Laboratories that clean up small samples need a mini spin filter column with a cap. The user hangs it in an ordinary microcentrifuge tube, pipettes in a sample, shuts it and spins it. Debris stays in the column, the clear liquid collects in the tube, and the column is thrown away. Today's workaround, pipetting off the top of a pellet, loses sample and carries debris over.

The column is handled with gloves, often with one hand free. The cap must stay with its own column, so that samples are not mixed up. The liquid level must be visible from outside, and the type must be recognisable by colour among the other columns of a kit. A watery sample must stay above the filter until it is spun. Everything the sample touches must tolerate water, salt buffers and ethanol.

| Item | Target or limit |
|---|---|
| Yearly volume | 5 million |
| Sample held, cap shut | at least 0.6 ml |
| Tube it hangs in | 1.5 or 2 ml; mouth 8.8 to 9.3 mm, rim 13 mm outside |
| Reach below the tube's rim | at most 28 mm, to stay clear of the tube's bottom |
| Height above the tube's rim, shut | at most 7 mm, under the rotor's lid |
| Reach from the tube's axis, shut | at most 12 mm |
| Empty mass | at most 1.0 g |
| Normal spin | 11,000 x g |
| Worst spin | 20,000 x g, full and with the filter blocked, no yielding |
| Temperature in use | 4 to 40 °C |
| Solids held back | all above 100 µm |
| Thumb force on the cap | at most 20 N to open, 30 N to shut |
| Factory cost, bagged | at most €0.06 |

# The design

**What the spin does to 0.7 ml of water**

1. **Load cases.** I design for a column filled up to the shut cap's plug, about 0.7 ml. At 20,000 x g each gram weighs 196 N.
   - Liquid on a blocked filter: 0.7 g x 196 N/g = 137 N, taken as 140 N.
   - Pressure just above the filter's retainer: about 16.5 mm of water x 196,200 m/s² = 3.2 MPa. The acceleration falls toward the rotor's centre, so I take 30 bar.
   - Whole column on the tube's rim: (0.88 + 0.7) g x 196 N/g = 310 N.

**A barrel between a fixed mouth and a wanted volume**

2. **Outside.** The smallest tube mouth is 8.8 mm. The barrel is 8.65 mm at the top and 8.45 mm near the foot. Four ribs, 0.05 mm proud, centre it and leave a way for air. Over their corners it measures 8.77 mm, so at nominal size it still drops in.

3. **Wall.** The bore tapers from 7.25 to 6.9 mm, leaving a wall of 0.71 to 0.78 mm. The capacity is 0.63 ml in the bore, 0.045 in the retainer and 0.035 in the mouth: 0.71 ml. A 1.2 mm wall would be stronger, but it leaves about 0.55 ml. The permitted depth could bring that back above 0.6 ml, but the wall alone adds about 0.17 g and takes the column past 1.0 g.

4. **Hanging.** A collar 11 mm across ends in a square shoulder, 24.4 mm above the tip. On a 9.3 mm mouth about 17.6 mm² of flat shoulder bears: 310 N / 17.6 mm² = 18 MPa. Two round grooves, 0.3 mm deep, cross the shoulder, because filtrate entering the tube must push air out past a rim that the shoulder otherwise covers.

**Holding a soft disc against 140 N**

5. **Filter.** I buy a plain disc of sintered porous polyethylene, 7.1 x 2 mm, with 20 to 60 µm pores. Polyethylene repels water: at a contact angle of 100° a 60 µm pore holds about 0.8 kPa, and 20 mm of water presses with 0.2 kPa.

6. **Floor.** A flat floor with a 2 mm hole would drain only 3 mm² of the disc. Instead, a ledge with a 4.6 mm opening leads into a cone with six ribs, 0.7 mm wide and level with the ledge. About 11.6 mm² stays open, and the largest unsupported circle drops from 4.6 to 2.2 mm. Ledge and ribs, with the corner fillet in which the disc's edge beds, give 26 mm² of seat: 140 / 26 = 5.4 MPa. A 2 mm outlet in a short spout leads the liquid to the middle of the tube.

7. **Retainer.** Welding the disc in can close its pores. An undercut 20 mm down a 7 mm bore has to strip off a long core. A pressed ring needs neither, at the price of one more piece and a pressing step. It is 7.05 mm across and 2 mm high, and sits 0.07 to 0.10 mm tight. It presses the disc's rim 0.05 mm down onto the ledge. The disc itself is 0.16 to 0.2 mm tight, so both its wall and its rim close the bypass. Spinning drives the ring toward its seat. Only if water also stands under it does the lighter polypropylene lift, with about 0.6 N at 20,000 x g, which the press fit must hold. The ring also carries the colour code, so the barrel can stay uncoloured.

**A cap that cannot be lost**

8. **Tether.** A loose cap means another 5 million pieces to mould and sort, and it can be mixed up. A screw cap also needs two hands. I mould the cap and column as one piece, joined by a strap 3.6 mm wide and 0.9 mm thick. It thins to a web of 0.30 to 0.35 mm at the fold, with a 0.2 mm radius inside. The fold lies 10.5 mm from the axis. Every 2 mm of extra strap would push the loop about 1 mm further out, toward the 12 mm limit.

9. **Entry.** About that fold, the far side of the plug's bead swings on a 15.37 mm radius. The mouth's edge is 15.45 mm away, so the bead enters the flare before the strap has to give.

10. **Seal and click.** The plug's 9.4 mm bead passes a 9.2 mm lip and settles in a 9.3 mm seat. It is 0.2 mm tight for a moment and 0.1 mm tight at rest. The plug's shank is only 0.44 to 0.50 mm thick, so it yields to a thumb. On the tab's side a notch, 1.5 mm wide, crosses the bead and cuts 0.15 mm into the shank, from the plug's end up to the mouth's flare. It lets out the air that the plug would squeeze, leaves 0.28 mm of wall and needs no slide. The cap's plate stops on the rim. Its 1.5 mm is all that the cap adds to the height, so the column stands 5.7 mm above the tube, within the 7 mm allowed. A tab reaches 3.65 mm past the flange for lifting.

**Material and making at 5 million**

11. **Polypropylene, medical grade,** for column, cap and ring. It takes the fluids, shows the liquid level, folds as a living hinge and costs little.

12. **Injection moulding.** With 32 cavities the column needs about 156,000 shots a year. The process asks for:
    - the cap moulded open, so that plug and mouth face the same way and no slides are needed;
    - an undercut of 0.05 mm a side at the lip and 0.125 mm at the bead, small enough to strip; the plug's inner pin draws back first;
    - melt crossing the web in one front, with the weld line elsewhere;
    - a tapered bore, which frees the long core and lets disc and ring drop in before they tighten.

    The strap is moulded with the bow that it has when shut. That needs shaped tool faces where a straight strap would need flat ones.

**Pieces**

- Column with cap: one moulding, medical PP, natural. It is defined as two halves, body and cap, that meet at the fold.
- Ring: moulded medical PP with violet masterbatch.
- Filter disc: bought, 7.1 x 2 mm.

**Assembly**

1. Stand the moulding in a nest, spout down and cap open.
2. Push the disc down onto the ledge and ribs.
3. Press the ring in to a fixed depth and watch the force.
4. Check the ring's height by camera, and the air flow on samples.
5. Bag with the caps open. The user folds the cap over and presses it shut.

**Check against the brief**

| Target | Verdict |
|---|---|
| 0.6 ml | met, 0.71 ml |
| Tube mouth 8.8 to 9.3 mm | met at nominal size, 8.77 mm; not shown for every piece: the 0.03 mm to spare in the smallest is less than normal moulding scatter, so barrel or ribs must shrink by the scatter that the moulder states, and that fit is to be tested |
| 28 mm below rim | met, 24.4 mm; in a 1.5 ml tube the filtrate of a full column may still reach the spout, to be tested |
| 7 mm above rim | met, 5.7 mm |
| 12 mm from axis | met, 10.7 mm at the strap's corners, 9.9 mm at the tab's |
| 1.0 g empty | met, 0.88 g |
| 11,000 x g | to be tested; stresses are 55% of those below |
| 20,000 x g, full and blocked | missed when warm, to be tested cold. Hoop stress above the ring is 3 MPa x (4.25² + 3.48²) / (4.25² - 3.48²) = 15 MPa, but the barrel's lower corner and the shoulder's root reach an estimated 27 MPa, and more locally in their fillets. PP yields at about 32 MPa at 23 °C and 24 MPa at 40 °C. The wall must grow inward: 0.2 mm more still leaves about 0.63 ml and 0.96 g, but the peaks at 40 °C must be worked out anew, and disc and ring shrink too |
| 4 to 40 °C | missed at 40 °C for the blocked 20,000 x g case, as above; hinge and snap to be tested at 4 °C |
| Water, buffers, ethanol | met for PP and PE; the ring's violet masterbatch is wetted too, and is to be tested for leaching |
| Sample stays until spun | to be tested. Over 0.6 ml, an unbroken bead's last 0.2 mm would squeeze 250 mm³ of air by 14 mm³, which alone gives over 5 kPa against the 0.8 kPa the pores hold. The notch leaves 0.23 mm² open at the lip: 14 mm³ in 0.01 s pass it at 6 m/s and take under 0.2 kPa, which makes 0.4 kPa with the water's own 0.2. A harder snap presses more, for a moment. The notch is on the tab's side, which the user turns toward the rotor's axis: in an angled rotor a full sample climbs to the bead on the outer side. The risk is a leak when tipped or turned the wrong way. The cap needs a mark for the right way, which isn't in the model yet. Ethanol wets the pores and may drip |
| Solids above 100 µm | to be tested; pores are 20 to 60 µm |
| Cap forces | to be tested; estimated 11 to 17 N to open, about 25 N to shut |
| Gloves, one hand free | to be tested; shutting presses the column into its tube, but lifting the tab pulls it out unless the same hand holds the flange |
| Level visible, colour code, cap stays on | met: natural PP, violet ring, strap; its hinge is still to be tested at 4 °C |
| €0.06 | not costed; served by one moulding for column and cap, a plain bought disc, and press fits without glue or welding |

Trade-offs, and what they leave open:

- The thin wall buys volume and low mass; the warm blocked case, now missed, is no part of that bargain.
- The disc may dent at 5.4 MPa, which the worst spin forbids; if a test at 40 °C shows it, a denser, slower-draining disc is needed.
- Ring, plug and their seats must hold about 0.02 mm, closer than general moulding; the moulder has yet to confirm it for all cavities.
- On a square-edged 8.8 mm mouth the shoulder's root fillet lands first and the air grooves are nearly covered. Both need testing; if air is trapped, the grooves, which already run in to the barrel, must be deeper at their inner ends.

To the buyer: the model below still has the thin wall and the present disc. The wall holds up its release, and so does the disc if it dents.

design.py (build123d, millimetres) builds the pieces and their assembly, and ends with product, the parts list, where each made piece names the folder of its shop programs. Its other words: bodies: what moves as one, the first standing still; joins: how the copies of a body hold; joints: a tree, each at 0 in the pose drawn; holds_by: the pair that keeps a setting, or hand, or load; flexible: thin and springy; stops: copies that meet at the end of a range; order: each copy with the way it comes from, and how far; show: about six seconds of the product at work; stands: false if it is held, hung or bolted down; mounted: what a wall, door or bench holds; flexes: a piece that bends as the hinge; yearly: how many are made in a year; spec: the ratings, loads, sizes and flows of such a product; turn: leaves its place by turning.

FILE: design.py
from math import cos, radians, sin, tan

from build123d import *


# Body and Cap are one moulding, shot open in one tool and joined by the web of the strap.
# They are listed as its two halves, parted at the fold, so that the cap swings with its plug

DRAFT = 1  # degrees, on short walls
EDGE_R = 0.2

# Body, outside; heights are above the spout's tip
SPOUT_D, SPOUT_H = 4.2, 3.4
CONE_TOP, CONE_R = 4.9, 1
BARREL_TOP_D = 8.65  # hangs loose in a 1.5 or 2 ml tube, whose mouth is 8.8 to 9.3
BARREL_LOW_D = 8.45  # little draft will do: the barrel shrinks away from its cavity
SHOULDER, COLLAR_D = 24.4, 11  # rests on that tube's rim
RIM, FLANGE_D, FLANGE_T = 28.6, 12.3, 1.5
COLLAR_TOP = RIM - FLANGE_T
GUIDES, GUIDE_H, GUIDE_W, GUIDE_L, GUIDE_LEAD = 4, 0.05, 0.6, 4.7, 1.7  # ribs that centre it and let air by
VENTS, VENT_R, VENT_DEPTH = 2, 0.5, 0.3  # round grooves in the shoulder let the tube's air out
VENT_START = BARREL_TOP_D / 2 + 0.01  # they run in to the barrel, so that no tube's rim shuts them

# Body, inside
OUTLET_D, THROAT = 2, 3.5  # the inner cone runs from THROAT up to the ledge
FLOOR, LEDGE_BORE = 5.5, 4.6  # a flat ledge carries the filter, whose edge beds in the corner's fillet
RIBS, RIB_W = 6, 0.7  # level with the ledge, they carry its middle
BORE_LOW_D, BORE_TOP_D, BORE_TOP = 6.9, 7.25, 25.4
MOUTH_D, MOUTH_DEPTH = 9.3, 2.9
MOUTH_LEAD, MOUTH_FLARE, MOUTH_EASE = 0.5, 0.3, 0.05  # lead-in, then a slow ramp down to the lip
LIP_D, LIP_DEPTH, LIP_BACK = 9.2, 1.85, 0.15  # the plug's bead clicks in under it

# Cap
CAP_D, CAP_T = 12.6, FLANGE_T
TAB_REACH, TAB_ANGLE, TAB_R = 9.8, 25, 1.5
PLUG_D, PLUG_L, PLUG_BORE = 9.15, 2.6, 8.3  # a thin wall, so that the bead yields to a thumb
BEAD_D, BEAD_H = MOUTH_D + 0.1, 0.8  # at the plug's end; it seals in the mouth, under the lip, all but the air notch
BEAD_DEPTH = PLUG_L - BEAD_H / 2
AIR_W, AIR_DEPTH = 1.5, 0.15  # a notch across the bead, on the tab's side, lets air out as the cap shuts

# Strap; x is from the column's axis
STRAP_W, STRAP_T = 3.6, 0.9
STRAP_ROOT, BOW_START, NOTCH_START, FOLD = 5.2, 6.6, 9.1, 10.5
WEB_T, WEB_R, FOLD_R = 0.35, 0.4, 0.2  # living hinge, its blends and the radius inside its fold

# Filling
FILTER_D, FILTER_T = BORE_LOW_D + 0.2, 2  # a plain disc, tight so that nothing passes it by
RING_D, RING_H, RING_BORE = 7.05, 2, 5.4  # 0.1 tight in the bore; the spin drives it toward its seat
WAIST_H, WAIST_DEPTH = 0.5, 0.05  # parts the ring's two lands
RING_LEAD, RING_BITE = 0.2, 0.05  # the ring clamps the filter's rim on the ledge
RING_Z = FLOOR + FILTER_T - RING_BITE

HINGE = Axis((FOLD, 0, RIM), (0, 1, 0))
OPEN = 180  # degrees; the cap lies as moulded
CAP_SHUT = Location((0, 0, RIM))


def lean(height):
    """What a wall of this height loses to draft."""
    return height * tan(radians(DRAFT))


def strap_leg():
    """The cap's half of the strap, from its root to the fold's plane z = 0."""
    face, eye = CAP_T - STRAP_T, FOLD - WEB_T - FOLD_R
    nose, crest = (FOLD - WEB_T / 2, WEB_T), (NOTCH_START, 0)
    with BuildPart() as leg:
        with BuildSketch(Plane.XZ) as outline:
            with BuildLine():
                Polyline((BOW_START, face), (STRAP_ROOT, face), (STRAP_ROOT, CAP_T), (BOW_START, CAP_T))
                TangentArc((BOW_START, CAP_T), nose, tangent=(1, 0))
                Polyline(nose, (FOLD, WEB_T), (FOLD, 0), (eye + FOLD_R, 0))
                CenterArc((eye, 0), FOLD_R, 0, 90)
                Line((eye, FOLD_R), crest)
                TangentArc((BOW_START, face), crest, tangent=(1, 0))
            make_face()
            for corner in (nose, crest):
                fillet(outline.vertices().sort_by_distance(corner)[0], WEB_R)
        extrude(amount=STRAP_W / 2, both=True)
    return leg.part


def make_body():
    tip = (SPOUT_D / 2 - lean(SPOUT_H), 0)
    spout_root = (SPOUT_D / 2, SPOUT_H)
    knee = (BARREL_LOW_D / 2, CONE_TOP)
    barrel_top = (BARREL_TOP_D / 2, SHOULDER)
    shoulder = (COLLAR_D / 2 - lean(COLLAR_TOP - SHOULDER), SHOULDER)
    collar_top = (COLLAR_D / 2, COLLAR_TOP)
    flange = (FLANGE_D / 2 - lean(FLANGE_T), COLLAR_TOP)
    mouth = ((MOUTH_D / 2 + MOUTH_FLARE, RIM), (MOUTH_D / 2 + MOUTH_EASE, RIM - MOUTH_LEAD),
             (LIP_D / 2, RIM - LIP_DEPTH), (MOUTH_D / 2, RIM - LIP_DEPTH - LIP_BACK))
    step = (MOUTH_D / 2 - lean(MOUTH_DEPTH - BEAD_DEPTH), RIM - MOUTH_DEPTH)
    bore_top, bore_foot, ledge = (BORE_TOP_D / 2, BORE_TOP), (BORE_LOW_D / 2, FLOOR), (LEDGE_BORE / 2, FLOOR)
    throat = (OUTLET_D / 2 + lean(THROAT), THROAT)
    with BuildPart() as body:
        with BuildSketch(Plane.XZ) as wall:
            Polygon((OUTLET_D / 2, 0), tip, spout_root, knee, barrel_top, shoulder, collar_top, flange,
                    (FLANGE_D / 2, RIM), *mouth, step, bore_top, bore_foot, ledge, throat, align=None)
            fillet(wall.vertices().sort_by_distance(knee)[0], CONE_R)
            for corner in (tip, spout_root, barrel_top, shoulder, collar_top, flange, step, bore_top, bore_foot):
                fillet(wall.vertices().sort_by_distance(corner)[0], EDGE_R)
        revolve(axis=Axis.Z)

        # Floor ribs, with drains between them
        with BuildSketch(Plane.XZ):
            Polygon(throat, (ledge[0] + EDGE_R, FLOOR), (throat[0] + lean(FLOOR - THROAT), FLOOR), align=None)
        rib = extrude(amount=RIB_W / 2, both=True, mode=Mode.PRIVATE)
        with PolarLocations(0, RIBS, start_angle=90):
            add(rib)

        # Guide ribs under the collar
        taper = (BARREL_TOP_D - BARREL_LOW_D) / 2 / (SHOULDER - CONE_TOP)
        for drop, proud in ((0, GUIDE_H), (GUIDE_L - GUIDE_LEAD, GUIDE_H), (GUIDE_L, -GUIDE_H / 2)):
            with BuildSketch(Plane.XY.offset(SHOULDER - drop)):
                with Locations((BARREL_TOP_D / 2 - taper * drop + proud, 0)):
                    Rectangle(GUIDE_W / 2, GUIDE_W - 2 * lean(drop), align=(Align.MAX, Align.CENTER))
        guide = loft(ruled=True, mode=Mode.PRIVATE)
        with PolarLocations(0, GUIDES, start_angle=45):
            add(guide)

        # Vents across the shoulder
        with BuildSketch():
            SlotOverall(2 * (COLLAR_D / 2 - VENT_START), 2 * VENT_R)
            split(bisect_by=Plane.XZ)
        vent = revolve(axis=Axis.X, mode=Mode.PRIVATE)
        with Locations((0, 0, SHOULDER + VENT_DEPTH - VENT_R)), PolarLocations(COLLAR_D / 2, VENTS):
            add(vent, mode=Mode.SUBTRACT)

        with Locations(CAP_SHUT * Rot(X=180)):
            add(strap_leg())
    return body.part


def make_cap():
    """Its origin is the middle of the face that lands on the rim."""
    r, a = CAP_D / 2, radians(TAB_ANGLE)
    flank_x, flank_y = -r * sin(a), r * cos(a)
    tab_y = flank_y - (TAB_REACH + flank_x) * tan(a)
    with BuildPart() as cap:
        with BuildSketch() as plate:
            with BuildLine():
                ThreePointArc((flank_x, -flank_y), (r, 0), (flank_x, flank_y))
                Polyline((flank_x, flank_y), (-TAB_REACH, tab_y), (-TAB_REACH, -tab_y), (flank_x, -flank_y))
            make_face()
            fillet(plate.vertices().group_by(Axis.X)[0], TAB_R)
        extrude(amount=CAP_T, taper=DRAFT)
        fillet(cap.edges().group_by(Axis.Z)[-1], EDGE_R)

        # Hollow plug with its sealing bead
        above, below = (PLUG_D / 2, BEAD_H - PLUG_L), (PLUG_D / 2, -PLUG_L)
        with BuildSketch(Plane.XZ):
            with BuildLine():
                Polyline(below, (PLUG_BORE / 2, -PLUG_L), (PLUG_BORE / 2 - lean(PLUG_L), 0),
                         (PLUG_D / 2 + lean(PLUG_L - BEAD_H), 0), above)
                ThreePointArc(above, (BEAD_D / 2, -BEAD_DEPTH), below)
            make_face()
        revolve(axis=Axis.Z)
        underside = cap.faces().filter_by(Plane.XY).filter_by_position(Axis.Z, 0, 0)
        fillet([edge for edge in underside.edges() if edge.is_closed], EDGE_R)

        # Air notch, from the plug's end up to the mouth's flare
        with Locations((AIR_DEPTH - PLUG_D / 2, 0, -PLUG_L)):
            Box(1, AIR_W, PLUG_L - MOUTH_LEAD, align=(Align.MAX, Align.CENTER, Align.MIN), mode=Mode.SUBTRACT)

        add(strap_leg())
    return cap.part


def make_ring():
    """The same both ways up."""
    r, middle = RING_D / 2, RING_H / 2
    land_top = middle - WAIST_H / 2
    with BuildPart() as ring:
        with BuildSketch(Plane.XZ):
            Polygon((RING_BORE / 2 + lean(middle), 0), (r - RING_LEAD, 0), (r - lean(land_top - RING_LEAD), RING_LEAD),
                    (r, land_top), (r - WAIST_DEPTH, middle), (RING_BORE / 2, middle), align=None)
        revolve(axis=Axis.Z)
        mirror(about=Plane.XY.offset(middle))
    return ring.part


def make_filter():
    with BuildPart() as disc:
        with BuildSketch():
            Circle(FILTER_D / 2)
        extrude(amount=FILTER_T)
    return disc.part


if __name__ == "__main__":
    assembly = Compound(children=[
        Location((0, 0, 0)) * make_body(),  # Body-1
        CAP_SHUT * make_cap(),  # Cap-1
        Location((0, 0, FLOOR)) * make_filter(),  # Filter-1
        Location((0, 0, RING_Z)) * make_ring(),  # Ring-1
    ])

UP = [0, 0, 1]
SEAL = ["Cap-1", "Body-1"]
PIVOT = {"at": list(HINGE.position), "axis": list(HINGE.direction)}
COLLAR_GRIP = [0, -COLLAR_D / 2, (SHOULDER + COLLAR_TOP) / 2]
WEIGHT = 0.01  # N; nothing rubs in the tube
AJAR = 120  # degrees; the strap springs the freed cap back so far

product = {
    "name": "Mini spin filter column with cap",
    "yearly": 5000000,
    "pieces": {
        # Natural PP is milky, the cap more than the barrel
        "Body": {"folder": "body", "material": "PP medical", "finish": "clear"},
        # Only the cap's strap and plug are springy, its plate is stiff
        "Cap": {"folder": "cap", "material": "PP medical", "finish": "clear", "flexible": True},
        "Ring": {"folder": "ring", "material": "PP medical", "finish": "#b45cc8 plastic"},
        "Filter": {"bought": f"sintered porous PE filter disc {FILTER_D:g} x {FILTER_T}, pores 20 to 60 um",
                   "material": "HDPE", "finish": "white plastic", "grams": 0.04},
    },
    "bodies": {"column": ["Body-1", "Filter-1", "Ring-1"], "cap": ["Cap-1"]},
    # No join is listed between Body and Cap: the unbroken web is their tie
    "joins": [["Filter-1", "Body-1", "press"], ["Ring-1", "Body-1", "press"]],
    # Both legs of the strap bend as well as the web, and spring the cap partly open
    "joints": [{"name": "lid", "type": "hinge", "on": "column", "moves": "cap", **PIVOT,
                "range": [0, OPEN], "flexes": "Cap-1", "holds_by": SEAL}],
    "stops": [{"joint": "lid", "at": 0, "between": SEAL}],
    "order": [{"put": ["Body-1"]},
              {"put": ["Filter-1"], "from": UP, "travel": RIM},
              {"put": ["Ring-1"], "from": UP, "travel": RIM},
              # The cap hangs open on the body from the start, and is only folded shut here
              {"put": ["Cap-1"], "turn": {**PIVOT, "angle": OPEN}, "from": UP, "travel": PLUG_L}],
    "show": [{"move": {"lid": 12}, "seconds": 0.8}, {"move": {"lid": OPEN}, "seconds": 2},
             {"move": {"lid": 12}, "seconds": 2.2}, {"move": {"lid": 0}, "seconds": 1}],
    "stands": False,
    "mounted": ["Body-1"],  # not fastened: it hangs loose by its shoulder in a tube
    "spec": {
        "size": [TAB_REACH + FOLD, CAP_D, RIM + CAP_T],
        "grams": 0.88,
        "mates": [],  # barrel and shoulder suit a tube's mouth by custom; the spout is too short for a Luer
        "wetted": ["Body-1", "Cap-1", "Ring-1", "Filter-1"],
        "meets": ["water", "ethanol"],
        "range_c": [4, 40],
        "rcf": 20000,
        # 0.7 ml at 20,000 x g over a blocked filter, for the minutes of one spin; the pressure is that at the ring
        "loads": [{"on": "Filter-1", "newtons": 140, "way": [0, 0, -1], "at": [0, 0, FLOOR + FILTER_T]},
                  {"in": "Body-1", "bar": 30}],
        "flows": [{"of": "water", "in": [0, 0, BORE_TOP], "out": [0, 0, 0.5], "bore": OUTLET_D}],
        "acts": [
            {"act": "seat in collection tube", "mate": "tube 2", "from": SHOULDER, "to": 0, "grip": "Body-1",
             "at": COLLAR_GRIP, "by": [], "curve": [[SHOULDER, -WEIGHT], [0, -WEIGHT]], "source": "worked"},
            {"act": "snap cap open", "joint": "lid", "from": 0, "to": OPEN, "grip": "Cap-1",
             "at": [TAB_R - TAB_REACH, 0, RIM], "hold": "Body-1", "by": [SEAL],
             "curve": [[0, 0], [1, 14], [3, 7], [6, 3], [10, -0.2], [AJAR, 0], [OPEN, 0.1]], "source": "worked"},
            {"act": "snap cap close", "joint": "lid", "from": OPEN, "to": 0, "grip": "Cap-1",
             "at": [0, 0, RIM + CAP_T], "hold": "Body-1", "by": [SEAL],
             "curve": [[OPEN, -0.2], [AJAR, 0], [10, 0.4], [6, 12], [3, 25], [1, 3], [0, 12]], "source": "worked"},
            {"act": "lift", "mate": "tube 2", "from": 0, "to": SHOULDER + 1, "grip": "Body-1",
             "at": COLLAR_GRIP, "by": [], "curve": [[0, WEIGHT], [SHOULDER + 1, WEIGHT]], "source": "worked"},
        ],
    },
}
